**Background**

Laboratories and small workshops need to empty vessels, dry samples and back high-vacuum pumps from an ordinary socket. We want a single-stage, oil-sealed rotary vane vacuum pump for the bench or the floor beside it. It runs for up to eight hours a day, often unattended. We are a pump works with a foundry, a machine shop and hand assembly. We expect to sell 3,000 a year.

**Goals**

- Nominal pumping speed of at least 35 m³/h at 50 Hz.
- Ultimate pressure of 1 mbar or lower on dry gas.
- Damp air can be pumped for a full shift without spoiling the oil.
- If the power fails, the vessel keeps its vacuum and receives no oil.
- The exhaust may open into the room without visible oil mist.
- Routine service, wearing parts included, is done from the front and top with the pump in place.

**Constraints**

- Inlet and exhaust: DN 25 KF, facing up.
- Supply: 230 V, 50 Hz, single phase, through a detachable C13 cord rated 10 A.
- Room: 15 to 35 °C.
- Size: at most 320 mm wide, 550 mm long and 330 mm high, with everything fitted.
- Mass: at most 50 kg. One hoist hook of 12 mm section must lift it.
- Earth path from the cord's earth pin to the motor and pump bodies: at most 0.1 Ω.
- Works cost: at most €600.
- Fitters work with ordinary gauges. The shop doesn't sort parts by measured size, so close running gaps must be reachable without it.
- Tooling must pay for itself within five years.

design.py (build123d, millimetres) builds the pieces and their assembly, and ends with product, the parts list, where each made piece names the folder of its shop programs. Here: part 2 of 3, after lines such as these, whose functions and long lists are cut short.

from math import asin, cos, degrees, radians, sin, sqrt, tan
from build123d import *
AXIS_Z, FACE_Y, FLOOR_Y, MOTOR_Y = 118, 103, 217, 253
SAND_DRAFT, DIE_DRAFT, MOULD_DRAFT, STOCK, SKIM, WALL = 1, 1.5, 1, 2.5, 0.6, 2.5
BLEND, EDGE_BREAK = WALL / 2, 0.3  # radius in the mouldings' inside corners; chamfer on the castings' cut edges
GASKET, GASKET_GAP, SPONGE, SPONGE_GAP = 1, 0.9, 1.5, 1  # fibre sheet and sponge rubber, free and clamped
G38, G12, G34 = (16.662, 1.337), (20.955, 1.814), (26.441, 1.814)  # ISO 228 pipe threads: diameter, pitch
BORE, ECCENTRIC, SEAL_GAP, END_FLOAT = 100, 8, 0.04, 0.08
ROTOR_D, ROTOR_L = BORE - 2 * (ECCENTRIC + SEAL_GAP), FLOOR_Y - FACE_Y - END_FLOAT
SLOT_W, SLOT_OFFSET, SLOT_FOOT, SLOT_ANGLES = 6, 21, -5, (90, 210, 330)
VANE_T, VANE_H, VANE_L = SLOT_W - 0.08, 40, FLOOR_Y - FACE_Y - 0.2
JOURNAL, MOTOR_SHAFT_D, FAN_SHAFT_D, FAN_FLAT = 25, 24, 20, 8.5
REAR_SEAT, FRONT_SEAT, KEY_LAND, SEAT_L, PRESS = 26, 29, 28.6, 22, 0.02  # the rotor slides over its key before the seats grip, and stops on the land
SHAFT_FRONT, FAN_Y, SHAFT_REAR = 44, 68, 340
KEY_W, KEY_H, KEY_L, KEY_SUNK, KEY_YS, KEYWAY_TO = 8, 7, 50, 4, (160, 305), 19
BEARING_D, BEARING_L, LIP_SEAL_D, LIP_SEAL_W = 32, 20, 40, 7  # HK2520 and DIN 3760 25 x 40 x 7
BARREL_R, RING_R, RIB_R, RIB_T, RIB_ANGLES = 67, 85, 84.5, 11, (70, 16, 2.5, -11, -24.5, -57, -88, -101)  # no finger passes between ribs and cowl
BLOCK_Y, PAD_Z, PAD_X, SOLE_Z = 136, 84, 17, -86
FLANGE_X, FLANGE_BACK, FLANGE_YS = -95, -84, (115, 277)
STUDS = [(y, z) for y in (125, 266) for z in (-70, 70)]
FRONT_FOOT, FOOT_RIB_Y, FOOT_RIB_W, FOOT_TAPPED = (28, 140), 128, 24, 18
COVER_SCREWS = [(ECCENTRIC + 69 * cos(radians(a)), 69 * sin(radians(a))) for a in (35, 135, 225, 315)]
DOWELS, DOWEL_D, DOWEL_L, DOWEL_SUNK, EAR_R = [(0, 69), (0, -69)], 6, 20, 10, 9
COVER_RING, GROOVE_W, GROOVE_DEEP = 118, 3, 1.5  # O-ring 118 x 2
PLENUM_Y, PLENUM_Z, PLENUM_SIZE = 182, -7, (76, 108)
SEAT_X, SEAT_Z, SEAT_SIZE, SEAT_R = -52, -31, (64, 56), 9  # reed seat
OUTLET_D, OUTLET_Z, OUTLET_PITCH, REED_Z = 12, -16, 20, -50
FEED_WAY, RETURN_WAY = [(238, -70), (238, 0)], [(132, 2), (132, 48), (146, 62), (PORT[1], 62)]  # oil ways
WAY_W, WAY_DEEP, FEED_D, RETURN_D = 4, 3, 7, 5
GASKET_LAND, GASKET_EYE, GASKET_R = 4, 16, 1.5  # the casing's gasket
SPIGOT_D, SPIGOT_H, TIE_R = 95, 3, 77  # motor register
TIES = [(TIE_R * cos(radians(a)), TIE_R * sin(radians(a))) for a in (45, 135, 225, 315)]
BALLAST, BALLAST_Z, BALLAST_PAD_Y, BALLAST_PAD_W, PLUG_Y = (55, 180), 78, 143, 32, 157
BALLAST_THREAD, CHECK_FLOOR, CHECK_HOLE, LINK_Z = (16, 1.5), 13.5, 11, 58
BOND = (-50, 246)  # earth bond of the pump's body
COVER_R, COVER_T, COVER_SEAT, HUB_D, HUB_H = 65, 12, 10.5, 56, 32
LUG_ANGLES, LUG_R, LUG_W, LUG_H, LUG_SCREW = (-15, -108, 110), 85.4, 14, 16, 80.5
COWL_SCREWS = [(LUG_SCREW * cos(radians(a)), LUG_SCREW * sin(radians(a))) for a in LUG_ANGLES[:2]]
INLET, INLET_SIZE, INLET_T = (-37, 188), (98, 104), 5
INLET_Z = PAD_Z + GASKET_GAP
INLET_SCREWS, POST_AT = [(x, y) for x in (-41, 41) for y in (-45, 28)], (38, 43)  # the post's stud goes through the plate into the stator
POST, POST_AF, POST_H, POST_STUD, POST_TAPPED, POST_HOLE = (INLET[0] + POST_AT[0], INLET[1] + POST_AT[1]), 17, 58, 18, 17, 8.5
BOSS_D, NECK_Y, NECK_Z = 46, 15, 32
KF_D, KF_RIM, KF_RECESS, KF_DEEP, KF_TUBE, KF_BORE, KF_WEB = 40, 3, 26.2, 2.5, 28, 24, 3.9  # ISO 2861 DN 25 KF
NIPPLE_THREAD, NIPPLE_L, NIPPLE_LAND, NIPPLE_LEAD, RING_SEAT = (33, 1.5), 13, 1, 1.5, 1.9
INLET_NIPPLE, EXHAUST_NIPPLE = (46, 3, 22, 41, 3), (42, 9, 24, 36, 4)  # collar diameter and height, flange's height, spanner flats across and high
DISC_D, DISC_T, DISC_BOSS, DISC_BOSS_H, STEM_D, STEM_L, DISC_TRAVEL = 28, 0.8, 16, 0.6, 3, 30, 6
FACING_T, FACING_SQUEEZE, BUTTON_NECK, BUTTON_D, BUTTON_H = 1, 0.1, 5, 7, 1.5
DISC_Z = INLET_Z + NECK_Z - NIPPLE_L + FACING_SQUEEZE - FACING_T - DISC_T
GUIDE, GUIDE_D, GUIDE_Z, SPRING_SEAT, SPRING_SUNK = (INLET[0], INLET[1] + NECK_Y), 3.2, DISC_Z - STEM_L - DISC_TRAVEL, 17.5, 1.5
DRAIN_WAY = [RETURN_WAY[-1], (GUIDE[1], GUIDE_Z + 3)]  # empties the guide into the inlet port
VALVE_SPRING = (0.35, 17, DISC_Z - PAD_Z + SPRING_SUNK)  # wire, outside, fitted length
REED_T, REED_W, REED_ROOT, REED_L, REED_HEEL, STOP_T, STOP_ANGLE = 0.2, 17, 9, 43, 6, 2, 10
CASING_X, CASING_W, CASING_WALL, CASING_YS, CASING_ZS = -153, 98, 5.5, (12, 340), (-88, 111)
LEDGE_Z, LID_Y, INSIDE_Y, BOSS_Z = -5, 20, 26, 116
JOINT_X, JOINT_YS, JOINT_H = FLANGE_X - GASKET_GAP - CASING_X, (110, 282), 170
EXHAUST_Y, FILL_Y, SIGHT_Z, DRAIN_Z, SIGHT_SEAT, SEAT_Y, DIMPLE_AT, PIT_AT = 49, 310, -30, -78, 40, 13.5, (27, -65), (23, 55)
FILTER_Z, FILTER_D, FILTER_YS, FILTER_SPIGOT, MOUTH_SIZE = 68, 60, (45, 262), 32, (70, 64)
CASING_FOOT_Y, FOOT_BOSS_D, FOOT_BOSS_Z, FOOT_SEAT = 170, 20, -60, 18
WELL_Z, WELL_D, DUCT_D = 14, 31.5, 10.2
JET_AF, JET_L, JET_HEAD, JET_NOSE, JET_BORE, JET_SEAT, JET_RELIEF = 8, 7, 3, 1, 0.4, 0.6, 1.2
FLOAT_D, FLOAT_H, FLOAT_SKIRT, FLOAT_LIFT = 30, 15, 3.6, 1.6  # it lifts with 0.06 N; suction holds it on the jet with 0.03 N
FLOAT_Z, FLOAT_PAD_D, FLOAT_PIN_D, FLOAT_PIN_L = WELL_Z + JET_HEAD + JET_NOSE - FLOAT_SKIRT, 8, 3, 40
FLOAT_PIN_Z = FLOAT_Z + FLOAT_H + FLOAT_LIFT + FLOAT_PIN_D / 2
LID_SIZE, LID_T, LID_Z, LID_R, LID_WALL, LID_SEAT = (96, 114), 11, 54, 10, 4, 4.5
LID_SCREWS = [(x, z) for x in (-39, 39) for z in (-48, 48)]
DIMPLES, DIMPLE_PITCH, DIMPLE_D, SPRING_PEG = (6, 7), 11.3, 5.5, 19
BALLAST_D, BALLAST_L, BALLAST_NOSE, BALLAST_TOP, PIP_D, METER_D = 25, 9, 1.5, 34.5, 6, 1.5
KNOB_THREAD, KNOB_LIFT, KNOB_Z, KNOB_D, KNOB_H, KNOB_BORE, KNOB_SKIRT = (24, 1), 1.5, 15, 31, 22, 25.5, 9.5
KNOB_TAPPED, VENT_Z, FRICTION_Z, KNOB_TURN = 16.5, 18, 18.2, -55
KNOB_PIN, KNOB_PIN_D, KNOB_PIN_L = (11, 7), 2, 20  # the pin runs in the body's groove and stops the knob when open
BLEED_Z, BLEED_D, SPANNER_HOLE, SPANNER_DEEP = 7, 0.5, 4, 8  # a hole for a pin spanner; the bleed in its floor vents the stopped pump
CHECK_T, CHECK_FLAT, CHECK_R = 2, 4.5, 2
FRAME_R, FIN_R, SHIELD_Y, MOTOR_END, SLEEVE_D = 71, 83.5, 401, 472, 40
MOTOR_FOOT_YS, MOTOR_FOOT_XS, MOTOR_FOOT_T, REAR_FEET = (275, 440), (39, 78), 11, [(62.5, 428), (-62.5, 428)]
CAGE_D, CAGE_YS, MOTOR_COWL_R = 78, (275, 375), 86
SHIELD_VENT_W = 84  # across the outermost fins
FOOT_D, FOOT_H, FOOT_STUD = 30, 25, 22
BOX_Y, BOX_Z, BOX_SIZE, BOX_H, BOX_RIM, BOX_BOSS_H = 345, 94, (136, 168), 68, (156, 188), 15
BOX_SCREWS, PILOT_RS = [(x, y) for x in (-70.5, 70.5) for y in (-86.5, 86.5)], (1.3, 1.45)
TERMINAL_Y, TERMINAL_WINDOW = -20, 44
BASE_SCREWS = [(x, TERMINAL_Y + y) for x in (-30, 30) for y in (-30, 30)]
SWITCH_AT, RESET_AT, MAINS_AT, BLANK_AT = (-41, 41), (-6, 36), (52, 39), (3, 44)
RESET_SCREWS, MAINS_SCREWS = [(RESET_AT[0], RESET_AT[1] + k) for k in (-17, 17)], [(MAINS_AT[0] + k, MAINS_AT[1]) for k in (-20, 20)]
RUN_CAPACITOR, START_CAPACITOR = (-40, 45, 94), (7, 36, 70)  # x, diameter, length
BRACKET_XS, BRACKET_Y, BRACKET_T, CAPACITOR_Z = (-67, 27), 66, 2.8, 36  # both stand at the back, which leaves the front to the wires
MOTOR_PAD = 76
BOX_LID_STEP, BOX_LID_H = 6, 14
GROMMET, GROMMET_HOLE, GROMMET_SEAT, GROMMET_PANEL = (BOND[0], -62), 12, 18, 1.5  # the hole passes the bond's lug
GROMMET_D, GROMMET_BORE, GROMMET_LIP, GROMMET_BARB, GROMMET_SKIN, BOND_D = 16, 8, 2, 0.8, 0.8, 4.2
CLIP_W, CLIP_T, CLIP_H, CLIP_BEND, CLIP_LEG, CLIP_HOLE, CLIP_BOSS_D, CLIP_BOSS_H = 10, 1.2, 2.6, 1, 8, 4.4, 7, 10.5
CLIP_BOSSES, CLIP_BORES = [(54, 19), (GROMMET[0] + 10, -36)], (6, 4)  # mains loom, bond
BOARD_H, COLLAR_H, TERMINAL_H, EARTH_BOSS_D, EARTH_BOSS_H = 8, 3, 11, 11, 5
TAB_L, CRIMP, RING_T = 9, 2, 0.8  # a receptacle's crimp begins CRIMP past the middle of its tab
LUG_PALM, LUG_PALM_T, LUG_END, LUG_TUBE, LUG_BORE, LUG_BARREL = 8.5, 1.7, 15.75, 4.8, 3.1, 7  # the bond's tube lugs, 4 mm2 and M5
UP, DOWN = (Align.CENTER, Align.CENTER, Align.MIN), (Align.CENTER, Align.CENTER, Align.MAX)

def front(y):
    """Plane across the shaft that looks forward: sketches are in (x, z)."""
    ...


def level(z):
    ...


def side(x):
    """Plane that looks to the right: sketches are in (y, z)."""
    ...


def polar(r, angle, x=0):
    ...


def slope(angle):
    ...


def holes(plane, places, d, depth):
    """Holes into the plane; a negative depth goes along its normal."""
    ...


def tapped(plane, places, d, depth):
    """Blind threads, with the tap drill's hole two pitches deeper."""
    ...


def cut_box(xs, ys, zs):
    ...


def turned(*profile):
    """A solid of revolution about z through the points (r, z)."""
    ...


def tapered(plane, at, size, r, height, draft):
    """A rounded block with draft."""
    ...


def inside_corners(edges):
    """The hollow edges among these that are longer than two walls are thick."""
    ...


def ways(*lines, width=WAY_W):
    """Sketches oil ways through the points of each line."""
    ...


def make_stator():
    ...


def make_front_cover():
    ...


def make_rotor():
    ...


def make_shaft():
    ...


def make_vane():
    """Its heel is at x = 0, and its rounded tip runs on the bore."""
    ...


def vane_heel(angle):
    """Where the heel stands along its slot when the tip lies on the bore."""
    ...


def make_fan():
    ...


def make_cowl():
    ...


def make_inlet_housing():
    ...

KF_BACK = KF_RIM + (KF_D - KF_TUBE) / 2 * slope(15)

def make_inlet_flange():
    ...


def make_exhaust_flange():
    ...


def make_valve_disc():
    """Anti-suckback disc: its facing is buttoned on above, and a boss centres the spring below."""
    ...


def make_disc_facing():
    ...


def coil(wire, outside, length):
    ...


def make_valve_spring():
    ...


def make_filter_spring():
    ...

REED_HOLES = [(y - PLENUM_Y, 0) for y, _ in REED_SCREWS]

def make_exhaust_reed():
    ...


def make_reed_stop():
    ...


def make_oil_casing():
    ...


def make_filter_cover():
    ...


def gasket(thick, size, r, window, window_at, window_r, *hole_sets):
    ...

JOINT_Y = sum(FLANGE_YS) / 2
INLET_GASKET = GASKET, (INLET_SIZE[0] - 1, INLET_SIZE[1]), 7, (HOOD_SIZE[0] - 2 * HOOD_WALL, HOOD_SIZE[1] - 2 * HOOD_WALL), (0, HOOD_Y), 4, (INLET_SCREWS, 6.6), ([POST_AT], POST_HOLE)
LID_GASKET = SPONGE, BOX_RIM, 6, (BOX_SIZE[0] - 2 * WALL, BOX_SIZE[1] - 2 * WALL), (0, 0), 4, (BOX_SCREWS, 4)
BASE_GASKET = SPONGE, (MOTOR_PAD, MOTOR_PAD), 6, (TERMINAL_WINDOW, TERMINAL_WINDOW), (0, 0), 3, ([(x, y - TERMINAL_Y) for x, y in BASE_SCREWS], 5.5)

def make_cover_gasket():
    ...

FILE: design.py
def make_inlet_gasket():
    return gasket(*INLET_GASKET)


def make_casing_gasket():
    """Narrow lands round the plenum and the oil ways, so that four studs press all of it; an arm leads to each stud."""
    plenum = PLENUM_Y, PLENUM_Z
    with BuildPart() as sheet:
        with BuildSketch(Pos(-JOINT_Y, 0)):
            Polygon(plenum, *reversed(RETURN_WAY), align=None)
            offset(amount=WAY_W / 2 + GASKET_LAND)
            ways(FEED_WAY, DRAIN_WAY, width=WAY_W + 2 * GASKET_LAND)
            ways(*[(plenum, stud) for stud in STUDS], width=GASKET_LAND)
            with Locations(*STUDS, *FEED_WAY):
                Circle(GASKET_EYE / 2)
            with Locations(plenum):
                RectangleRounded(*[size + 2 * GASKET_LAND for size in PLENUM_SIZE], 10 + GASKET_LAND)
            for amount in (GASKET_R, -GASKET_R):  # rounds the inside corners
                offset(amount=amount)
            with Locations(plenum):
                RectangleRounded(*PLENUM_SIZE, 10, mode=Mode.SUBTRACT)
            for places, d in ((STUDS, 9), ((FEED_WAY[0], RETURN_WAY[0]), 6)):
                with Locations(*places):
                    Circle(d / 2, mode=Mode.SUBTRACT)
        extrude(amount=GASKET)
    return sheet.part


def make_lid_gasket():
    return gasket(*LID_GASKET)


def make_base_gasket():
    return gasket(*BASE_GASKET)


def make_oil_jet():
    with BuildPart() as jet:
        with BuildSketch():
            RegularPolygon(JET_AF / 2, 6, major_radius=False)
        extrude(amount=JET_HEAD)
        add(turned((0, -JET_L), (1.9, -JET_L), (2.5, 0.6 - JET_L), (2.5, -JET_RELIEF), (1.9, -JET_RELIEF), (1.9, JET_HEAD), (JET_SEAT / 2, JET_HEAD + JET_NOSE), (0, JET_HEAD + JET_NOSE)))
        holes(level(-JET_L), [(0, 0)], 2, 0.5 - JET_L - JET_HEAD)
        holes(level(JET_HEAD + JET_NOSE), [(0, 0)], JET_BORE, JET_HEAD + JET_NOSE)
    return jet.part


def float_room():
    return turned((0, 0), (5.7, 0), (5.5, FLOAT_SKIRT), (0, FLOAT_SKIRT))


def make_float():
    """Hard closed-cell nitrile foam: its rubber pad shuts the return jet until oil lifts it, and its skirt keeps it level."""
    with BuildPart() as body:
        Cone(FLOAT_D / 2, FLOAT_D / 2 - FLOAT_H * slope(DIE_DRAFT), FLOAT_H, align=UP)
        fillet(body.edges().group_by(Axis.Z)[-1], 3)
        add(float_room(), mode=Mode.SUBTRACT)
        holes(level(FLOAT_SKIRT), [(0, 0)], FLOAT_PAD_D, -FACING_T)
    return body.part


def make_float_pad():
    with BuildPart() as pad:
        Cylinder(FLOAT_PAD_D / 2, FACING_T, align=UP)
    return pad.part


KNOB_GROOVE = (KNOB_Z + KNOB_PIN[1] - KNOB_PIN_D / 2 - 0.5, KNOB_Z + KNOB_PIN[1] + KNOB_PIN_D / 2 + KNOB_LIFT)
KNOB_GROOVE_R = KNOB_PIN[0] - KNOB_PIN_D / 2 - 0.4


def make_ballast_body():
    r, big, thread, end = BALLAST_THREAD[0] / 2, BALLAST_D / 2, KNOB_THREAD[0] / 2, -BALLAST_L - BALLAST_NOSE
    low, high = KNOB_GROOVE
    with BuildPart() as body:
        add(turned((0, end), (3.5, end), (3.5, -BALLAST_L), (r - 1, -BALLAST_L), (r, 1 - BALLAST_L), (r, -2.5), (r - 1.1, -2.5), (r - 1.1, 0), (big, 0),
                   (big, FRICTION_Z - 1.35), (11, FRICTION_Z - 1.35), (11, FRICTION_Z + 1.35), (big, FRICTION_Z + 1.35), (big, low), (KNOB_GROOVE_R, low), (KNOB_GROOVE_R, high), (thread, high),
                   (thread, BALLAST_TOP - 4), (thread - 2.5, BALLAST_TOP - GROOVE_DEEP), (PIP_D / 2, BALLAST_TOP - GROOVE_DEEP), (PIP_D / 2, BALLAST_TOP), (0, BALLAST_TOP)))
        holes(level(end), [(0, 0)], 3.5, end + 6 - BALLAST_TOP)
        holes(level(BALLAST_TOP), [(0, 0)], METER_D, 7)
        holes(front(big), [(0, BLEED_Z)], SPANNER_HOLE, -SPANNER_DEEP)
        with Locations(Plane((0, big - SPANNER_DEEP, BLEED_Z), z_dir=(0, 1, 0))):  # the bleed starts in the drill's point
            CounterSinkHole(BLEED_D / 2, SPANNER_HOLE / 2, big - SPANNER_DEEP, 118)
    return body.part


def knob_room():
    core = (KNOB_THREAD[0] - KNOB_THREAD[1]) / 2
    with BuildPart() as room:  # a cone leads from the skirt into the thread
        add(turned((0, 0), (KNOB_BORE / 2 + 0.05, 0), (KNOB_BORE / 2 - 0.05, KNOB_SKIRT - 2), (core + 0.05, KNOB_SKIRT), (core - 0.05, KNOB_H - WALL), (0, KNOB_H - WALL)))
        fillet(room.edges().group_by(Axis.Z)[-1], BLEND)
    return room.part


def knob_moulding():
    with BuildPart() as knob:
        Cone(KNOB_D / 2, KNOB_D / 2 - KNOB_H * slope(MOULD_DRAFT), KNOB_H, align=UP)
        chamfer(knob.edges().group_by(Axis.Z)[-1], 1)
        with Locations(level(KNOB_H / 2)), PolarLocations(KNOB_D / 2 + 2.8, 12, 15):  # finger flutes
            Cone(3.6, 4.2, KNOB_H / 2, align=UP, mode=Mode.SUBTRACT)
        add(knob_room(), mode=Mode.SUBTRACT)
    return knob.part


def make_ballast_knob():
    with BuildPart() as knob:
        add(knob_moulding())
        holes(level(KNOB_TAPPED), [(0, 0)], KNOB_THREAD[0], KNOB_TAPPED)
        holes(front(-KNOB_D / 2), [KNOB_PIN], KNOB_PIN_D, KNOB_D)
        holes(side(-KNOB_D / 2), [(0, VENT_Z)], 2, -5)  # air vent
    return knob.part


def make_check_disc():
    """Air passes its three flats; the chamber's pressure lifts it against the ballast body's nose."""
    with BuildPart() as disc:
        with BuildSketch():
            corners = RegularPolygon(CHECK_FLAT, 3, major_radius=False).vertices()
            fillet(corners, CHECK_R)
        extrude(amount=CHECK_T)
    return disc.part


def make_eye_post():
    with BuildPart() as post:
        with BuildSketch():
            RegularPolygon(POST_AF / 2, 6, major_radius=False)
        extrude(amount=POST_H)
        add(turned((0, -POST_STUD), (3.1, -POST_STUD), (4, 0.9 - POST_STUD), (4, -2), (3.15, -2), (3.15, 0), (0, 0)))
        tapped(level(POST_H), [(0, 0)], 8, POST_TAPPED)
    return post.part


BOX_LEAN = slope(MOULD_DRAFT)
BOX_RIGHT = Plane(origin=(BOX_SIZE[0] / 2 - BOX_H * BOX_LEAN, 0, 0), x_dir=(0, 1, 0), z_dir=(1, 0, -BOX_LEAN))
BOX_FRONT = Plane(origin=(0, BOX_H * BOX_LEAN - BOX_SIZE[1] / 2, 0), x_dir=(1, 0, 0), z_dir=(0, -1, -BOX_LEAN))


def box_body(wall=0):
    """The switch box's outside, or with wall the room in it; the floor rises over the motor's end shield."""
    with BuildPart() as body:
        add(tapered(level(BOX_H), (0, 0), (BOX_SIZE[0] - 2 * wall, BOX_SIZE[1] - 2 * wall), 6.5 - wall, wall - BOX_H, MOULD_DRAFT))
        with BuildSketch(Plane.YZ):
            Polygon((36, wall), (BOX_SIZE[1] / 2, wall), (BOX_SIZE[1] / 2, wall + 11), align=None)
        extrude(amount=BOX_SIZE[0], both=True, mode=Mode.SUBTRACT)
    return body.part


def box_openings():
    """What the right and the front slide form."""
    with BuildPart() as right:
        with BuildSketch(BOX_RIGHT):
            with Locations(SWITCH_AT):
                Rectangle(22, 28.5)
            with Locations(MAINS_AT):
                RectangleRounded(27.5, 20, 2)
            with Locations(RESET_AT):
                Circle(5)
            with Locations(*RESET_SCREWS, *MAINS_SCREWS):
                Circle(1.7)
        extrude(amount=WALL + 0.1, dir=(-1, 0, 0))
    with BuildPart() as ahead:
        with BuildSketch(BOX_FRONT), Locations(BLANK_AT):
            Circle(8.25)
        extrude(amount=WALL + 0.1, dir=(0, 1, 0))
    return right.part, ahead.part


def box_boss():
    """A screw boss that hangs from the box's rim, with a blend at its root."""
    with BuildPart() as boss:
        add(turned((0, -BOX_BOSS_H), (4.2, -BOX_BOSS_H), (4.6, -3), (6, -3), (6, -1), (0, -1)))
        fillet(inside_corners(boss.edges().filter_by(GeomType.CIRCLE)), BLEND)
    return boss.part


def clip_boss():
    """A screw boss on the box's floor for a P-clip."""
    r = CLIP_BOSS_D / 2
    with BuildPart() as boss:
        add(turned((0, -1), (6, -1), (6, 0), (r + CLIP_BOSS_H * BOX_LEAN, 0), (r, CLIP_BOSS_H), (0, CLIP_BOSS_H)))
        fillet(inside_corners(boss.edges().filter_by(GeomType.CIRCLE)), BLEND / 2)
        Cone(*PILOT_RS, CLIP_BOSS_H, align=UP, mode=Mode.SUBTRACT)
    return boss.part


def make_switch_box():
    with BuildPart() as box:
        add(box_body())
        add(tapered(level(BOX_H), (0, 0), BOX_RIM, 6, -3, 3))
        add(tapered(level(BOX_H - 3), (BOX_SIZE[0] / 2 - 5.8, 9.8 - BOX_SIZE[1] / 2), (14, 22), 3.5, 3 - BOX_H, MOULD_DRAFT))  # the corner pad runs up to the rim
        add(box_body(WALL), mode=Mode.SUBTRACT)
        with BuildPart():  # the capacitors' bracket, with a slot for each stud
            with BuildSketch(level(WALL)), Locations((BRACKET_XS[0], BRACKET_Y)):
                Rectangle(BRACKET_XS[1] - BRACKET_XS[0], BRACKET_T, align=Align.MIN)
            extrude(amount=CAPACITOR_Z + 8, taper=0.6)
            add(box_body(WALL / 2), mode=Mode.INTERSECT)
            with BuildSketch(front(BRACKET_Y - 1)), Locations((RUN_CAPACITOR[0], CAPACITOR_Z), (START_CAPACITOR[0], CAPACITOR_Z)):
                Polygon((-4.2, -4), (4.2, -4), (4.7, 12), (-4.7, 12), align=None)
            extrude(amount=-5, mode=Mode.SUBTRACT)
        fillet(inside_corners(box.edges()), BLEND)
        with Locations(level(BOX_H)), Locations(*BOX_SCREWS):
            add(box_boss())
        add(box_openings(), mode=Mode.SUBTRACT)
        add(tapered(level(WALL), (0, TERMINAL_Y), (TERMINAL_WINDOW, TERMINAL_WINDOW), 3, -WALL, 3), mode=Mode.SUBTRACT)
        holes(level(WALL), BASE_SCREWS, 5.5, WALL)
        holes(level(WALL), [GROMMET], GROMMET_HOLE, WALL)
        holes(level(WALL), [GROMMET], GROMMET_SEAT, WALL - GROMMET_PANEL)  # thins the floor to the grommet's groove
        with Locations(level(WALL)), Locations(*CLIP_BOSSES):
            add(clip_boss())
        with Locations(level(BOX_H)), Locations(*BOX_SCREWS):
            Cone(*PILOT_RS, BOX_BOSS_H - 2, align=DOWN, mode=Mode.SUBTRACT)
    return box.part


def box_lid_body(wall=0):
    with BuildPart() as body:
        add(tapered(level(0), (0, 0), (BOX_RIM[0] - 2 * wall, BOX_RIM[1] - 2 * wall), 6 - wall, BOX_LID_STEP - wall, 3))
        add(tapered(level(BOX_LID_STEP - wall), (0, 0), (BOX_RIM[0] - 7 - wall, BOX_RIM[1] - 7 - wall), 9, BOX_LID_H - BOX_LID_STEP, 38))
        for x, y in BOX_SCREWS:  # screw wells
            add(tapered(level(BOX_LID_H + 1), (x * 1.1, y * 1.08), (27 + 2 * wall, 27 + 2 * wall), 6 + wall, -BOX_LID_H - 1 + (0 if wall else BOX_LID_STEP / 2), 3), mode=Mode.SUBTRACT)
    return body.part


def make_box_lid():
    with BuildPart() as lid:
        add(box_lid_body())
        add(box_lid_body(WALL), mode=Mode.SUBTRACT)
        fillet(inside_corners(lid.edges()), BLEND)
        holes(level(BOX_LID_STEP / 2), BOX_SCREWS, 4, BOX_LID_STEP / 2)
    return lid.part


# Bought parts

def screw(d, length, head, high, key, crown=0.5):
    with BuildPart() as part:
        add(turned((0, -length), (0.4 * d, -length), (d / 2, 0.1 * d - length), (d / 2, 0), (head / 2, 0), (head / 2, high - 0.01), (0, high - 0.01)))
        fillet(part.edges().group_by(Axis.Z)[-1], crown)
        with BuildSketch(level(high)):
            RegularPolygon(key / 2, 6, major_radius=False)
        extrude(amount=-0.55 * high, mode=Mode.SUBTRACT)
    return part.part


def set_screw(d, length):
    with BuildPart() as part:
        add(turned((0, -length), (0.38 * d, -length), (d / 2, 0.12 * d - length), (d / 2, 0), (0, 0)))
        with BuildSketch():
            RegularPolygon(d / 4, 6, major_radius=False)
        extrude(amount=-0.39 * d, mode=Mode.SUBTRACT)
    return part.part


def nut(d, flats, high):
    with BuildPart() as part:
        with BuildSketch():
            RegularPolygon(flats / 2, 6, major_radius=False)
            Circle(d / 2, mode=Mode.SUBTRACT)
        extrude(amount=high)
    return part.part


def washer(bore, outside, thick):
    return coil((outside - bore) / 2, outside, thick)


def o_ring(bore, cord):
    return Torus((bore + cord) / 2, cord / 2)


def pin(d, length):
    return turned((0, 0), (0.4 * d, 0), (d / 2, 0.1 * d), (d / 2, length - 0.1 * d), (0.4 * d, length), (0, length))


def make_key():
    with BuildPart() as key:
        with BuildSketch():
            SlotOverall(KEY_L, KEY_W)
        extrude(amount=KEY_H)
    return key.part


def make_bearing_cup():
    r, lip = BEARING_D / 2, JOURNAL / 2 + 0.5
    return turned((lip, 0), (r - 0.6, 0), (r, 0.6), (r, BEARING_L - 0.6), (r - 0.6, BEARING_L), (lip, BEARING_L), (lip, BEARING_L - 1), (r - 1, BEARING_L - 1), (r - 1, 1), (lip, 1))


def make_bearing_needles():
    middle = JOURNAL / 2 + 1.25
    with BuildPart() as needles:
        with Locations((0, 0, BEARING_L / 2)):
            Cylinder(middle + 0.6, BEARING_L - 2.2)
            Cylinder(middle - 0.5, BEARING_L, mode=Mode.SUBTRACT)
            with PolarLocations(middle, 26):
                Cylinder(1.24, BEARING_L - 3.6)
    return needles.part


def make_shaft_seal():
    """Its open side, which faces the oil, is at +z; the short lip bears the sump's pressure."""
    r, out, w = JOURNAL / 2, LIP_SEAL_D / 2, LIP_SEAL_W
    return turned((out - 0.5, 0), (out, 0.7), (out, w - 0.7), (out - 0.5, w), (out - 2, w), (out - 2, 2), (r + 2.1, 2), (r + 2.5, 5.4), (r + 1.6, 5.4), (r, 4), (r + 1.2, 2), (r + 1.5, 0))


def make_motor_frame():
    """Wound stator in its finned frame, with feet, rear bearing shield and terminal pad."""
    sole, (x0, x1), (y0, y1) = FOOT_H - AXIS_Z, MOTOR_FOOT_XS, MOTOR_FOOT_YS
    with BuildPart() as frame:
        with BuildSketch(front(MOTOR_Y + 6)) as fins:
            with GridLocations(1, 12, 1, 8):
                Rectangle(2 * FIN_R, 2.6)
            with GridLocations(12, 1, 8, 1):
                Rectangle(2.6, 2 * FIN_R)
            Circle(FIN_R, mode=Mode.INTERSECT)
            Circle(FRAME_R)
        extrude(amount=MOTOR_Y + 18 - SHIELD_Y)
        for y, length, r in ((MOTOR_Y, 6, RING_R - 2), (MOTOR_Y, 0.3 - SPIGOT_H, SPIGOT_D / 2 - 0.02), (SHIELD_Y - 12, 12, MOTOR_COWL_R)):
            with BuildSketch(front(y)):
                Circle(r)
            extrude(amount=-length)
        with BuildSketch(front(SHIELD_Y)):  # the fan blows through the shield and along the fins
            for angle in (0, 90):
                Rectangle(2 * MOTOR_COWL_R, SHIELD_VENT_W, rotation=angle)
            Circle(FIN_R, mode=Mode.INTERSECT)
            add(fins.sketch_local, mode=Mode.SUBTRACT)
        extrude(amount=12, mode=Mode.SUBTRACT)
        for way in (1, -1):
            add(tapered(level(sole), (way * (x0 + x1) / 2, (y0 + y1) / 2), (x1 - x0, y1 - y0), 4, MOTOR_FOOT_T, 3))
            for y, length, reach in ((y0 + 25, 88, x0 + 9), (y0 + 52, 52, x1 - 2)):
                with BuildSketch(front(y)):
                    Polygon((way * (x0 + 1), sole + MOTOR_FOOT_T), (way * reach, sole + MOTOR_FOOT_T), (way * min(reach, 62), -44), (way * (x0 + 1), -44), align=None)
                extrude(amount=length, dir=(0, 1, 0))
        add(tapered(level(BOX_Z), (0, BOX_Y + TERMINAL_Y), (MOTOR_PAD, MOTOR_PAD), 6, -36, 0))
        add(tapered(level(58), (0, SHIELD_Y - 62), (MOTOR_PAD + 10, 110), 4, 22, 5))  # plinth
        for y, z, d in ((281, -4, 9), (294, -1, 11)):  # earthing bosses beside the rating plate
            with Locations(side(FRAME_R - 2)), Locations((y, z)):
                Cylinder(d / 2, FIN_R - FRAME_R + 1.5, align=UP)
            holes(side(FIN_R), [(y, z)], d / 2, 6)
        holes(level(sole), REAR_FEET, 9, -MOTOR_FOOT_T)
        holes(level(BOX_Z), [(x, BOX_Y + y) for x, y in BASE_SCREWS], 5, 12)
        with Locations(level(BOX_Z)), Locations(*EARTH_BOSSES):  # they lift the ring terminals over the box's floor
            Cylinder(EARTH_BOSS_D / 2, EARTH_BOSS_H, align=UP)
        holes(level(EARTH_Z), EARTH_BOSSES, 5, 12)
        holes(front(MOTOR_Y), TIES, 6.6, SHIELD_Y - MOTOR_Y)
        holes(front(MOTOR_Y - SPIGOT_H), [(0, 0)], SLEEVE_D + 0.2, 200)
        holes(front(CAGE_YS[0] - 0.2), [(0, 0)], CAGE_D + 0.6, CAGE_YS[1] - CAGE_YS[0] + 0.4)
    return frame.part


BOARD_Y, EARTH_Z = BOX_Y + TERMINAL_Y - 6, BOX_Z + EARTH_BOSS_H
EARTH_BOSSES = [(x, BOX_Y + TERMINAL_Y + 15) for x in (13, -13)]  # the supply's earth, the bond
TERMINALS = [(x, BOARD_Y + y) for x in (8, -8) for y in (-7, 7)]  # live U1, neutral U2, centrifugal switch Z3, auxiliary winding Z1


def make_motor_rotor():
    """Cage rotor with a keyed bore for the pump's shaft, its rear stub and fan."""
    with BuildPart() as rotor:
        with Locations(front(MOTOR_Y + 8)):
            Cylinder(SLEEVE_D / 2, MOTOR_END - MOTOR_Y - 26, align=DOWN)
        with Locations(front(CAGE_YS[0])):
            Cylinder(CAGE_D / 2, CAGE_YS[1] - CAGE_YS[0], align=DOWN)
        with Locations(front(MOTOR_END - 18)), PolarLocations(38, 7):
            Box(44, 3, 28, align=UP)
        holes(front(MOTOR_Y), [(0, 0)], MOTOR_SHAFT_D + 0.02, SHAFT_REAR + 3 - MOTOR_Y)
        cut_box((0, MOTOR_SHAFT_D / 2 + 3.3), (MOTOR_Y, SHAFT_REAR), (-KEY_W / 2, KEY_W / 2))
    return rotor.part


def make_motor_cowl():
    length = MOTOR_END - SHIELD_Y
    with BuildPart() as cowl:
        for wall, mode in ((0, Mode.ADD), (1.5, Mode.SUBTRACT)):
            with BuildPart(mode=mode):
                add(turned((0, 0), (MOTOR_COWL_R - wall, 0), (MOTOR_COWL_R - wall, 22 - length), (MOTOR_COWL_R - 5 - wall, 8 - length), (MOTOR_COWL_R - 16, wall - length), (0, wall - length)))
                holes(level(0), [(x * 1.05, z * 1.05) for x, z in TIES], 21 + 2 * wall, length)  # flutes at the tie bolts
        with BuildSketch(level(-length)), GridLocations(11, 11, 9, 9):  # grille
            Rectangle(8, 8)
        extrude(amount=2, mode=Mode.SUBTRACT)
        with PolarLocations(MOTOR_COWL_R - 0.5, 2), Locations(Location((0, 0, -6), (0, 90, 0))):  # heads of the cowl's screws
            Cone(4, 3, 3, align=UP)
    return cowl.part


def make_rating_plate():
    with BuildPart() as plate:
        with BuildSketch(side(sqrt(FIN_R**2 - 4.7**2))), Locations((332, 3)):
            RectangleRounded(64, 44, 2)
        extrude(amount=0.8)
        with Locations(plate.faces().sort_by(Axis.X)[-1]), GridLocations(56, 0, 2, 1):  # rivets
            Cone(2.5, 1.5, 1.2, align=UP)
    return plate.part


def make_terminal_board():
    with BuildPart() as board, Locations((0, BOARD_Y, BOX_Z)):
        Box(30, 28, BOARD_H, align=UP)
    return board.part


def make_terminal_stud():
    """An M4 stud; its lower nut holds the winding's own lead, and the ring terminals lie on it."""
    with BuildPart() as stud:
        Cylinder(2, TERMINAL_H, align=UP)
        add(nut(4, 7, COLLAR_H))
    return stud.part


def make_foot():
    return turned((0, 0), (FOOT_D / 2 - 1, 0), (FOOT_D / 2, 1), (FOOT_D / 2, FOOT_H), (4, FOOT_H), (4, FOOT_H + FOOT_STUD), (0, FOOT_H + FOOT_STUD))


def make_eye_bolt():
    with BuildPart() as bolt:
        add(turned((0, -15), (3.2, -15), (4, -14.2), (4, 0), (8, 0), (8, 2), (3, 5), (0, 5)))
        with Locations(Location((0, 0, 17), (90, 0, 0))):
            Torus(13.15, 3.15)
    return bolt.part


def make_kf_jaw(way):
    """One half of the clamp, on the side way of y; their knuckles lie between each other."""
    half = lambda r: KF_WEB / 2 + KF_RIM + 0.02 + slope(15) * (KF_D / 2 - r)
    with BuildPart() as jaw:
        with BuildSketch():
            Circle(27.5)
            with Locations((3, 0)):
                Rectangle(74, 18)  # lugs
            with Locations((0, way * 0.5)):
                Rectangle(90, 60, align=(Align.CENTER, Align.MIN if way > 0 else Align.MAX), mode=Mode.INTERSECT)
        extrude(amount=8, both=True)
        add(turned((0, -8), (16, -8), (16, -half(16)), (21, -half(21)), (21, half(21)), (16, half(16)), (16, 8), (0, 8)), mode=Mode.SUBTRACT)
        cut_box((32.3, 41), (-10, 10), (-2.7, 2.7))  # the bolt swings into this slot
        cut_box((-40, -27.6), (-5.2, 5.2), (-8, 8))
        with Locations(*[(-32.7, 0, z) for z in ((-5.5, 5.5) if way > 0 else (0,))]):
            Cylinder(5, 5 if way > 0 else 6)
            with Locations((1.2, way * 3, 0)):
                Box(5, 6, 5)
    return jaw.part


def make_kf_bolt():
    with BuildPart() as bolt:
        with Locations(front(0)), Locations((35, 0)):
            add(turned((0, -13), (5, -13), (5, -9), (2.5, -9), (2.5, 9), (5.5, 9), (4.5, 17), (2.5, 17), (2.5, 25), (0, 25)))
            with Locations((0, 0, 18)):
                Box(21, 3, 10, rotation=(0, 0, 25))  # wings
    return bolt.part


def make_kf_blank():
    return turned((0, KF_DEEP), (KF_RECESS / 2, KF_DEEP), (KF_RECESS / 2, 0), (KF_D / 2, 0), (KF_D / 2, KF_RIM), (KF_TUBE / 2, KF_BACK), (KF_TUBE / 2, KF_BACK + 0.5), (0, KF_BACK + 0.5))


def make_centring_ring():
    web = KF_WEB / 2
    return turned((12, -4), (13, -4), (13, -web), (14, -web), (14, web), (13, web), (13, 4), (12, 4))


def make_screen_ring():
    with BuildPart() as ring:
        with BuildSketch(level(-0.25)):
            Circle(12.5)
            with GridLocations(4.5, 4.5, 5, 5):
                Rectangle(4, 4, mode=Mode.SUBTRACT)
        extrude(amount=0.5)
        add(make_centring_ring())
    return ring.part


def make_cartridge():
    """Gas enters its spigot, at z < 0, and leaves through the media; a bypass valve and a knob to pull it by are on the closed end."""
    length, r, spigot, peg = FILTER_YS[1] - FILTER_YS[0], FILTER_D / 2, FILTER_SPIGOT / 2 - 0.15, SPRING_PEG / 2
    return turned((12, -11), (spigot - 0.7, -11), (spigot, -10), (spigot, -7.4), (14.4, -7.4), (14.4, -4.6), (spigot, -4.6), (spigot, 0), (r, 0), (r, length),
                  (SPRING_PEG / 2, length), (peg, length + 2), (4, length + 2), (4, length + 12), (peg, length + 12), (peg, length + 14), (0, length + 14),
                  (0, length - 12), (r - 10, length - 12), (r - 10, 4), (12, 4))


def make_sight_glass():
    with BuildPart() as body:
        add(turned((0, -10), (G34[0] / 2, -10), (G34[0] / 2, 0), (17.5, 0), (17.5, 2), (14.5, 2), (14.5, 13), (13.5, 14), (0, 14)))
        with BuildSketch(level(2)):
            RegularPolygon(15, 6, major_radius=False)
        extrude(amount=8)
        holes(level(14), [(0, 0)], 20, 24)
        holes(level(14), [(0, 0)], 23, 5)
    return body.part


def make_sight_pane():
    return turned((0, 9), (11.5, 9), (11.5, 13), (0, 13))


def make_sight_reflector():
    with BuildPart() as reflector:
        with BuildSketch(level(7)):
            RegularPolygon(10, 3, rotation=90)
        extrude(amount=1)
    return reflector.part


VALVE_BALL = 14


def make_drain_valve():
    """Mini ball valve, G3/8 male to female; it seats at z = 0 and its stem points to +y."""
    with BuildPart() as body:
        add(turned((4, -9), (G38[0] / 2 - 1, -9), (G38[0] / 2, -8), (G38[0] / 2, 0), (10, 0), (10, 37), (9.3, 38), (G38[0] / 2, 38), (G38[0] / 2, 28), (4, 28)))
        add(nut(19, 20, 7))
        with Locations(Location((0, 0, VALVE_BALL), (-90, 0, 0))):
            Cylinder(5.5, 14, align=UP)
            Sphere(5.75, mode=Mode.SUBTRACT)
            Cylinder(2.6, 14, align=UP, mode=Mode.SUBTRACT)
        holes(level(38), [(0, 0)], 8, 47)
    return body.part


def make_drain_lever():
    with BuildPart() as lever:
        Sphere(5.6)
        Cylinder(2.5, 15, align=UP)
        holes(side(8), [(0, 0)], 8, 16)
        with BuildSketch(Plane.XZ):
            Polygon((5, 14.3), (5, 26), (-18, 26), (-18, 20), (-6, 17), (-5, 14.3), align=None)
        extrude(amount=4.5, both=True)
    return lever.part

def make_fill_plug():
    with BuildPart() as plug:
        add(turned((0, -11), (G12[0] / 2 - 1, -11), (G12[0] / 2, -10), (G12[0] / 2, 0), (16, 0), (16, 2), (15, 2), (15, 12), (14, 13), (0, 13)))
        with Locations(level(2)), PolarLocations(15.4, 24):
            Cylinder(1.1, 11, align=UP, mode=Mode.SUBTRACT)
    return plug.part


SWITCH_TABS, RESET_TABS, MAINS_TABS = [(x, y) for y in (0, 10) for x in (-5.5, 5.5)], [(0, -8), (0, 8)], [(-7, -2), (7, -2), (0, 2)]
CAPACITOR_TABS = [(x, y) for y in (-8, 8) for x in (-3.5, 3.5)]  # two to a pole
SWITCH_BACK, RESET_BACK, MAINS_BACK = -17, -WALL - 24, -16


def tabs(places, z):
    """6.3 mm push-on tabs."""
    with Locations(level(z)), Locations(*places):
        Box(0.8, 6.3, TAB_L, align=DOWN)


def make_switch():
    with BuildPart() as housing:
        add(tapered(level(0), (0, 0), (36, 35), 2, 2.2, 0))
        Box(21.7, 28.2, -SWITCH_BACK, align=DOWN)
        with BuildSketch(Plane.YZ):  # snaps
            Polygon((14, -0.8), (14.8, -3.4), (14, -11), align=None)
            mirror(about=Plane.YZ)
        extrude(amount=5, both=True)
        cut_box((-10.2, 10.2), (-13.1, 13.1), (-6, 3))
        with Locations(side(0)), Locations((0, 1.1)):
            Cylinder(0.65, 21.2, mode=Mode.SUBTRACT)
        tabs(SWITCH_TABS, SWITCH_BACK)
    return housing.part


def make_rocker():
    with BuildPart() as body:
        with BuildSketch(Plane.YZ):
            Circle(12.9)
            Polygon((0, 1.4), (-13, 3.2), (-13, -2), (13, -2), (13, 3.2), align=None, mode=Mode.INTERSECT)
        extrude(amount=10, both=True)
        Cylinder(0.6, 21.1, rotation=(0, 90, 0))
    with BuildPart() as rocker, Locations(Location((0, 0, 1.1), (8, 0, 0))):
        add(body.part)
    return rocker.part


def make_switch_cap():
    return tapered(level(2.2), (0, 0), (27, 31), 2, 5.5, 5) - tapered(level(2.2), (0, 0), (25, 29), 1.5, 4.7, 5)


def make_breaker():
    with BuildPart() as body:
        with Locations(level(-WALL)):
            Box(16, 42, -RESET_BACK - WALL, align=DOWN)
        holes(level(-WALL), [(0, y - RESET_AT[1]) for _, y in RESET_SCREWS], 3, 8)
        tabs(RESET_TABS, RESET_BACK)
    return body.part


def make_reset_button():
    return turned((0, -WALL), (4.7, -WALL), (4.7, 4), (4, 5), (0, 5))


def make_mains_inlet():
    """IEC 60320 C14."""
    lugs = [(x - MAINS_AT[0], 0) for x, _ in MAINS_SCREWS]
    with BuildPart() as inlet:
        with BuildSketch():
            RectangleRounded(31, 24, 2)
            SlotOverall(50, 13)
        extrude(amount=3)
        add(tapered(level(0), (0, 0), (27.1, 19.6), 2.3, MAINS_BACK, 0))
        with BuildSketch(level(3)):
            Polygon((-12.3, -8.3), (12.3, -8.3), (12.3, 3.3), (7.3, 8.3), (-7.3, 8.3), (-12.3, 3.3), align=None)
        extrude(amount=-16.5, mode=Mode.SUBTRACT)
        with Locations(level(-14)), Locations(*MAINS_TABS):
            Box(2, 4, 15.5, align=UP)
        tabs(MAINS_TABS, MAINS_BACK)
        holes(level(3), lugs, 3.4, 3)
    return inlet.part


def make_blanking_plug():
    with BuildPart() as plug:
        with BuildSketch():
            RegularPolygon(9.5, 6, major_radius=False, rotation=20)
        extrude(amount=4)
        Cylinder(8, 8, align=DOWN)
        with Locations(level(4)):
            Box(13, 2, 3, rotation=(0, 0, 30), mode=Mode.SUBTRACT)
    return plug.part


def make_grommet():
    """It is pushed in from inside until its barb is through; its pierced skin closes round the bond wire."""
    wire, bore, hole, rim, top = BOND_D / 2, GROMMET_BORE / 2, GROMMET_HOLE / 2, GROMMET_D / 2, GROMMET_PANEL + GROMMET_LIP
    return turned((bore, -GROMMET_LIP), (hole - GROMMET_BARB, -GROMMET_LIP), (hole + GROMMET_BARB, 0), (hole, 0), (hole, GROMMET_PANEL), (rim, GROMMET_PANEL), (rim, top),
                  (wire, top), (wire, top - GROMMET_SKIN), (bore, top - GROMMET_SKIN))


def make_clip(bore):
    """A nylon P-clip on its flat leg: the wires run along y above x = 0, and the screw is at +x."""
    r, bend, hole = (bore + CLIP_T) / 2, CLIP_BEND + CLIP_T / 2, bore / 2 + CLIP_LEG
    end, lower, upper = hole + CLIP_W / 2, CLIP_T / 2, CLIP_H - CLIP_T / 2
    fall = degrees(asin((lower + r - upper - bend) / (r + bend)))
    knee = polar(r + bend, fall)[0]
    with BuildPart() as clip:
        with BuildLine(Plane.XZ) as path:
            Line((end, lower), (0, lower))
            CenterArc((0, lower + r), r, -90, -270 - fall)
            CenterArc((knee, upper + bend), bend, 180 - fall, 90 + fall)
            Line((knee, upper), (end, upper))
        with BuildSketch(side(end)), Locations((0, lower)):
            Rectangle(CLIP_W, CLIP_T)
        sweep(path=path.line)
        holes(level(CLIP_H), [(hole, 0)], CLIP_HOLE, CLIP_H)
        fillet(clip.edges().filter_by(Axis.Z).group_by(Axis.X)[-1], 0.4 * CLIP_W)
    return clip.part


def make_earth_terminal():
    """A tube lug; the wire leaves along x."""
    with BuildPart() as lug:
        with BuildSketch():
            Circle(LUG_PALM / 2)
            Rectangle(LUG_PALM / 2, LUG_PALM, align=(Align.MIN, Align.CENTER))
            Circle(5.3 / 2, mode=Mode.SUBTRACT)
        extrude(amount=LUG_PALM_T)
        for x, w, h, r in ((LUG_PALM / 2, LUG_PALM, LUG_PALM_T, 0.2 * LUG_PALM_T), (LUG_END - LUG_BARREL, LUG_TUBE, LUG_TUBE, LUG_TUBE / 2 - 0.02)):
            with BuildSketch(side(x)):
                RectangleRounded(w, h, r, align=(Align.CENTER, Align.MIN))
        loft()
        with Locations(side(LUG_END)), Locations((0, LUG_TUBE / 2)):
            Cylinder(LUG_TUBE / 2, LUG_BARREL, align=DOWN)
            Cylinder(LUG_BORE / 2, LUG_BARREL, align=DOWN, mode=Mode.SUBTRACT)
    return lug.part


def make_capacitor(d, length):
    with BuildPart() as capacitor:
        add(turned((0, -10), (4, -10), (4, 0), (d / 2, 0), (d / 2, length), (0, length)))
        tabs(CAPACITOR_TABS, length + TAB_L)
    return capacitor.part


if __name__ == "__main__":
    PUMP = Pos(0, 0, AXIS_Z)
    CASING, BOX = PUMP * Pos(CASING_X, 0), PUMP * Pos(0, BOX_Y, BOX_Z + SPONGE_GAP)
    TO_REAR, TO_RIGHT, FLIP = Rot(-90, 0, 0), Rot(0, 90, 0), Rot(180, 0, 0)
    ahead = lambda y, x=0, z=0: Location(front(y)) * Pos(x, z)
    on_right = lambda at, out=0: BOX * Location(BOX_RIGHT) * Pos(*at, out)
    on_front = BOX * Location(BOX_FRONT) * Pos(*BLANK_AT)
    ROTOR = PUMP * ahead(FLOOR_Y - END_FLOAT / 2)
    HOUSING = PUMP * Pos(*INLET, INLET_Z)
    NECK, STACK = HOUSING * Pos(0, NECK_Y, NECK_Z), CASING * Pos(0, EXHAUST_Y, BOSS_Z)
    PORTS = [NECK * Pos(0, 0, INLET_NIPPLE[2] + KF_WEB / 2) * Rot(0, 0, -5), STACK * Pos(0, 0, EXHAUST_NIPPLE[2] + KF_WEB / 2) * Rot(0, 0, -5)]
    DISC, FLOAT = PUMP * Pos(*GUIDE, DISC_Z), CASING * Pos(0, EXHAUST_Y, FLOAT_Z)
    REED = PUMP * Location(Plane(origin=(SEAT_X, PLENUM_Y, REED_Z), x_dir=(0, -1, 0), z_dir=(-1, 0, 0)))
    LID = CASING * ahead(LID_Y - GASKET_GAP, 0, LID_Z)
    FILTER = CASING * ahead(FILTER_YS[1], 0, FILTER_Z)
    SIGHT, DRAIN, FILLER = CASING * ahead(SEAT_Y, 0, SIGHT_Z), CASING * ahead(CASING_YS[0], 0, DRAIN_Z), CASING * Pos(0, FILL_Y, BOSS_Z)
    VALVE = PUMP * Pos(*BALLAST, BALLAST_Z)
    KNOB = VALVE * Pos(0, 0, KNOB_Z) * Rot(0, 0, KNOB_TURN)
    RUN, START = (BOX * ahead(BRACKET_Y, x, CAPACITOR_Z) for x, _, _ in (RUN_CAPACITOR, START_CAPACITOR))
    BOX_LID, FRONT_FEET = BOX * Pos(0, 0, BOX_H + SPONGE_GAP), [FRONT_FOOT, (CASING_X, CASING_FOOT_Y)]
    BEARINGS = [PUMP * ahead(FACE_Y - 1), PUMP * ahead(FLOOR_Y + 1 + BEARING_L)]
    EARTHS = [PUMP * Pos(*at, EARTH_Z) for at in EARTH_BOSSES] + [PUMP * Pos(*BOND, PAD_Z)]
    BOND_LUGS = [place * Rot(0, 0, angle) for place, angle in zip(EARTHS[1:], (180, 90))]
    OVER_LUGS = [place * Pos(0, 0, thick) for place, thick in zip(EARTHS, (RING_T, LUG_PALM_T, LUG_PALM_T))]
    POLES = [PUMP * Pos(*at, BOX_Z + BOARD_H + COLLAR_H) for at in TERMINALS]
    OVER_RINGS = [place * Pos(0, 0, rings * RING_T) for place, rings in zip(POLES, (2, 1, 1, 1))]
    OVER_CLIPS = [BOX * Pos(*at, WALL + CLIP_BOSS_H + CLIP_H) for at in CLIP_BOSSES]
    CLIPS = [place * FLIP * Pos(-bore / 2 - CLIP_LEG, 0) for place, bore in zip(OVER_CLIPS, CLIP_BORES)]  # the loop hangs beside the boss, which keeps the wires low
    BED, SPONGE_BED = (GASKET - GASKET_GAP) / 2, (SPONGE - SPONGE_GAP) / 2

    vane, key, foot = make_vane(), make_key(), make_foot()
    cup, needles, lip_seal, dowel = make_bearing_cup(), make_bearing_needles(), make_shaft_seal(), pin(DOWEL_D, DOWEL_L)
    rear_jaw, front_jaw, clamp_bolt, blank = make_kf_jaw(1), make_kf_jaw(-1), make_kf_bolt(), make_kf_blank()
    m6x16, m6x25, m6x160 = (screw(6, length, 10, 6, 5) for length in (16, 25, 160))
    m5x10, m3x10, cowl_screw, lid_screw = screw(5, 10, 9.5, 3.7, 3, 2), screw(3, 10, 5.6, 2.4, 2, 1.2), screw(5, 12, 8.5, 5, 4), screw(3.5, 13, 6.6, 2.9, 2, 1.4)
    stud, m8_nut, m8_washer, m3_nut, flange_ring = turned((0, -35), (3.4, -35), (4, -34.4), (4, 0), (0, 0)), nut(8, 13, 6.8), washer(8.4, 16, 1.6), nut(3, 5.5, 2.4), o_ring(33, 2.5)
    m5_toothed, m6_toothed, tube_lug = washer(5.3, 10, 0.6), washer(6.4, 11, 0.7), make_earth_terminal()
    terminal_stud, m4_washer, m4_spring, m4_nut = make_terminal_stud(), washer(4.3, 9, 0.8), washer(4.1, 7.6, 0.9), nut(4, 7, 3.2)

    assembly = Compound(children=[
        PUMP * make_stator(),  # Stator-1
        PUMP * ahead(FACE_Y) * make_front_cover(),  # Front cover-1
        PUMP * ahead(FACE_Y + GROOVE_DEEP / 2, ECCENTRIC) * o_ring(COVER_RING, 2),  # Cover O-ring-1
        *[PUMP * ahead(FACE_Y + DOWEL_SUNK, *at) * dowel for at in DOWELS],  # Dowel
        *[PUMP * ahead(FACE_Y - COVER_SEAT, *at) * m6x25 for at in COVER_SCREWS],  # Cover screw
        *[place * cup for place in BEARINGS],  # Bearing cup
        *[place * needles for place in BEARINGS],  # Bearing needles
        PUMP * ahead(FACE_Y - HUB_H + 0.5) * FLIP * lip_seal,  # Shaft seal-1
        PUMP * ahead(MOTOR_Y - SPIGOT_H - 0.5) * lip_seal,  # Shaft seal-2
        PUMP * ahead(SHAFT_REAR) * make_shaft(),  # Shaft-1
        *[PUMP * Location(side(d / 2 - KEY_SUNK)) * Pos(y, 0) * key for y, d in zip(KEY_YS, (KEY_LAND, MOTOR_SHAFT_D))],  # Key
        ROTOR * make_rotor(),  # Rotor-1
        *[ROTOR * Rot(0, 0, a) * Pos(vane_heel(a), SLOT_OFFSET, (ROTOR_L - VANE_L) / 2) * vane for a in SLOT_ANGLES],  # Vane
        PUMP * ahead(FAN_Y) * make_fan(),  # Fan-1
        PUMP * ahead(SHAFT_FRONT) * washer(6.6, 22, 2),  # Fan washer-1
        PUMP * ahead(SHAFT_FRONT - 2) * m6x16,  # Fan screw, thread lock-1
        PUMP * ahead(0) * make_cowl(),  # Cowl-1
        *[PUMP * ahead(FACE_Y - LUG_H - WALL, *at) * cowl_screw for at in COWL_SCREWS],  # Cowl screw
        HOUSING * Pos(0, 0, BED - GASKET) * make_inlet_gasket(),  # Inlet gasket-1
        HOUSING * make_inlet_housing(),  # Inlet housing-1
        *[HOUSING * Pos(*at, INLET_T) * m6x16 for at in INLET_SCREWS],  # Inlet screw
        NECK * make_inlet_flange(),  # Inlet flange-1
        STACK * make_exhaust_flange(),  # Exhaust flange-1
        *[place * Pos(0, 0, -RING_SEAT / 2) * flange_ring for place in (NECK, STACK)],  # Flange O-ring
        DISC * make_valve_disc(),  # Valve disc-1
        DISC * Pos(0, 0, DISC_T) * make_disc_facing(),  # Disc facing-1
        DISC * Pos(0, 0, -VALVE_SPRING[2]) * make_valve_spring(),  # Valve spring-1
        PORTS[0] * make_screen_ring(),  # Screen ring-1
        PORTS[0] * o_ring(28, 5),  # Screen ring seal-1
        PORTS[1] * make_centring_ring(),  # Centring ring-1
        PORTS[1] * o_ring(28, 5),  # Centring ring seal-1
        *[place * Pos(0, 0, KF_WEB / 2) * blank for place in PORTS],  # Port blank
        *[place * rear_jaw for place in PORTS],  # Port clamp
        *[place * front_jaw for place in PORTS],  # Clamp jaw
        *[place * clamp_bolt for place in PORTS],  # Clamp bolt
        REED * make_exhaust_reed(),  # Exhaust reed-1
        REED * Pos(0, 0, REED_T) * make_reed_stop(),  # Reed stop-1
        *[REED * Pos(*at, REED_T + STOP_T) * m5x10 for at in REED_HOLES],  # Reed screw
        PUMP * Location(side(FLANGE_X + BED - GASKET)) * Pos(JOINT_Y, 0) * make_casing_gasket(),  # Casing gasket-1
        CASING * make_oil_casing(),  # Oil casing-1
        *[CASING * Pos(JOINT_X - 12, *at) * TO_RIGHT * FLIP * stud for at in STUDS],  # Casing stud
        *[PUMP * Pos(FLANGE_BACK, *at) * TO_RIGHT * m8_washer for at in STUDS],  # Washer
        *[PUMP * Pos(FLANGE_BACK + 1.6, *at) * TO_RIGHT * m8_nut for at in STUDS],  # Nut
        CASING * Pos(0, EXHAUST_Y, WELL_Z) * make_oil_jet(),  # Oil jet-1
        FLOAT * make_float(),  # Float-1
        FLOAT * Pos(0, 0, FLOAT_SKIRT) * make_float_pad(),  # Float pad-1
        CASING * ahead(LID_Y + FLOAT_PIN_L, 0, FLOAT_PIN_Z) * pin(FLOAT_PIN_D, FLOAT_PIN_L),  # Float pin-1
        CASING * ahead(LID_Y + 0.5, 0, RETURN_WAY[0][1]) * set_screw(12, 10),  # Duct plug-1
        FILTER * make_cartridge(),  # Mist filter cartridge-1
        FILTER * Pos(0, 0, -6) * o_ring(28.5, 2),  # Cartridge O-ring-1
        CASING * ahead(FILTER_YS[0], 0, FILTER_Z) * make_filter_spring(),  # Filter spring-1
        LID * Pos(0, 0, BED - GASKET) * make_cover_gasket(),  # Cover gasket-1
        LID * make_filter_cover(),  # Filter cover-1
        *[LID * Pos(*at, LID_SEAT) * m6x16 for at in LID_SCREWS],  # Filter cover screw
        SIGHT * make_sight_glass(),  # Sight glass-1
        SIGHT * make_sight_pane(),  # Sight glass pane-1
        SIGHT * make_sight_reflector(),  # Sight glass reflector-1
        SIGHT * Pos(0, 0, -RING_SEAT / 2) * o_ring(26.5, 2.5),  # Sight glass O-ring-1
        DRAIN * make_drain_valve(),  # Drain valve-1
        DRAIN * Pos(0, 0, VALVE_BALL) * TO_REAR * make_drain_lever(),  # Drain lever-1
        FILLER * make_fill_plug(),  # Fill plug-1
        FILLER * Pos(0, 0, -RING_SEAT / 2) * o_ring(21, 2.5),  # Fill plug O-ring-1
        VALVE * Pos(0, 0, -CHECK_FLOOR) * make_check_disc(),  # Check disc-1
        VALVE * make_ballast_body(),  # Ballast body-1
        VALVE * Pos(0, 0, -GROOVE_DEEP / 2) * o_ring(16, 2),  # Ballast O-ring-1
        VALVE * Pos(0, 0, FRICTION_Z) * o_ring(22, 2),  # Friction O-ring-1
        VALVE * Pos(0, 0, BALLAST_TOP - GROOVE_DEEP / 2) * o_ring(PIP_D, 2),  # Seat O-ring-1
        KNOB * make_ballast_knob(),  # Ballast knob-1
        KNOB * ahead(KNOB_PIN_L / 2, *KNOB_PIN) * pin(KNOB_PIN_D, KNOB_PIN_L),  # Knob pin-1
        PUMP * Pos(BALLAST[0], PLUG_Y, BALLAST_Z) * washer(6.2, 12, 1),  # Sealing washer-1
        PUMP * Pos(BALLAST[0], PLUG_Y, BALLAST_Z + 1) * screw(6, 10, 10.5, 3.3, 4, 2.6),  # Riser plug-1
        PUMP * ahead(BALLAST_PAD_Y, BALLAST[0], LINK_Z) * set_screw(8, 6),  # Link plug-1
        HOUSING * Pos(*POST_AT, INLET_T) * make_eye_post(),  # Eye post-1
        HOUSING * Pos(*POST_AT, INLET_T + POST_H) * Rot(0, 0, 50) * make_eye_bolt(),  # Eye bolt-1
        PUMP * make_motor_frame(),  # Motor-1
        PUMP * make_motor_rotor(),  # Motor rotor-1
        PUMP * ahead(SHIELD_Y) * make_motor_cowl(),  # Motor cowl-1
        PUMP * make_rating_plate(),  # Motor plate-1
        PUMP * make_terminal_board(),  # Motor terminal board-1
        *[place * Pos(0, 0, -COLLAR_H) * terminal_stud for place in POLES],  # Motor terminals
        *[place * m4_spring for place in OVER_RINGS],  # Terminal washer
        *[place * Pos(0, 0, 0.9) * m4_nut for place in OVER_RINGS],  # Terminal nut
        *[PUMP * Pos(x, SHIELD_Y, z) * TO_REAR * m6_toothed for x, z in TIES],  # Tie washer
        *[PUMP * Pos(x, SHIELD_Y + 0.7, z) * TO_REAR * m6x160 for x, z in TIES],  # Tie bolt
        *[Pos(*at) * foot for at in FRONT_FEET + REAR_FEET],  # Foot
        *[Pos(*at, AXIS_Z + SOLE_Z - 6.8) * m8_nut for at in FRONT_FEET],  # Nut
        *[Pos(*at, FOOT_H + MOTOR_FOOT_T) * m8_washer for at in REAR_FEET],  # Washer
        *[Pos(*at, FOOT_H + MOTOR_FOOT_T + 1.6) * m8_nut for at in REAR_FEET],  # Nut
        BOX * Pos(0, TERMINAL_Y, SPONGE_BED - SPONGE) * make_base_gasket(),  # Base gasket-1
        BOX * make_switch_box(),  # Switch box-1
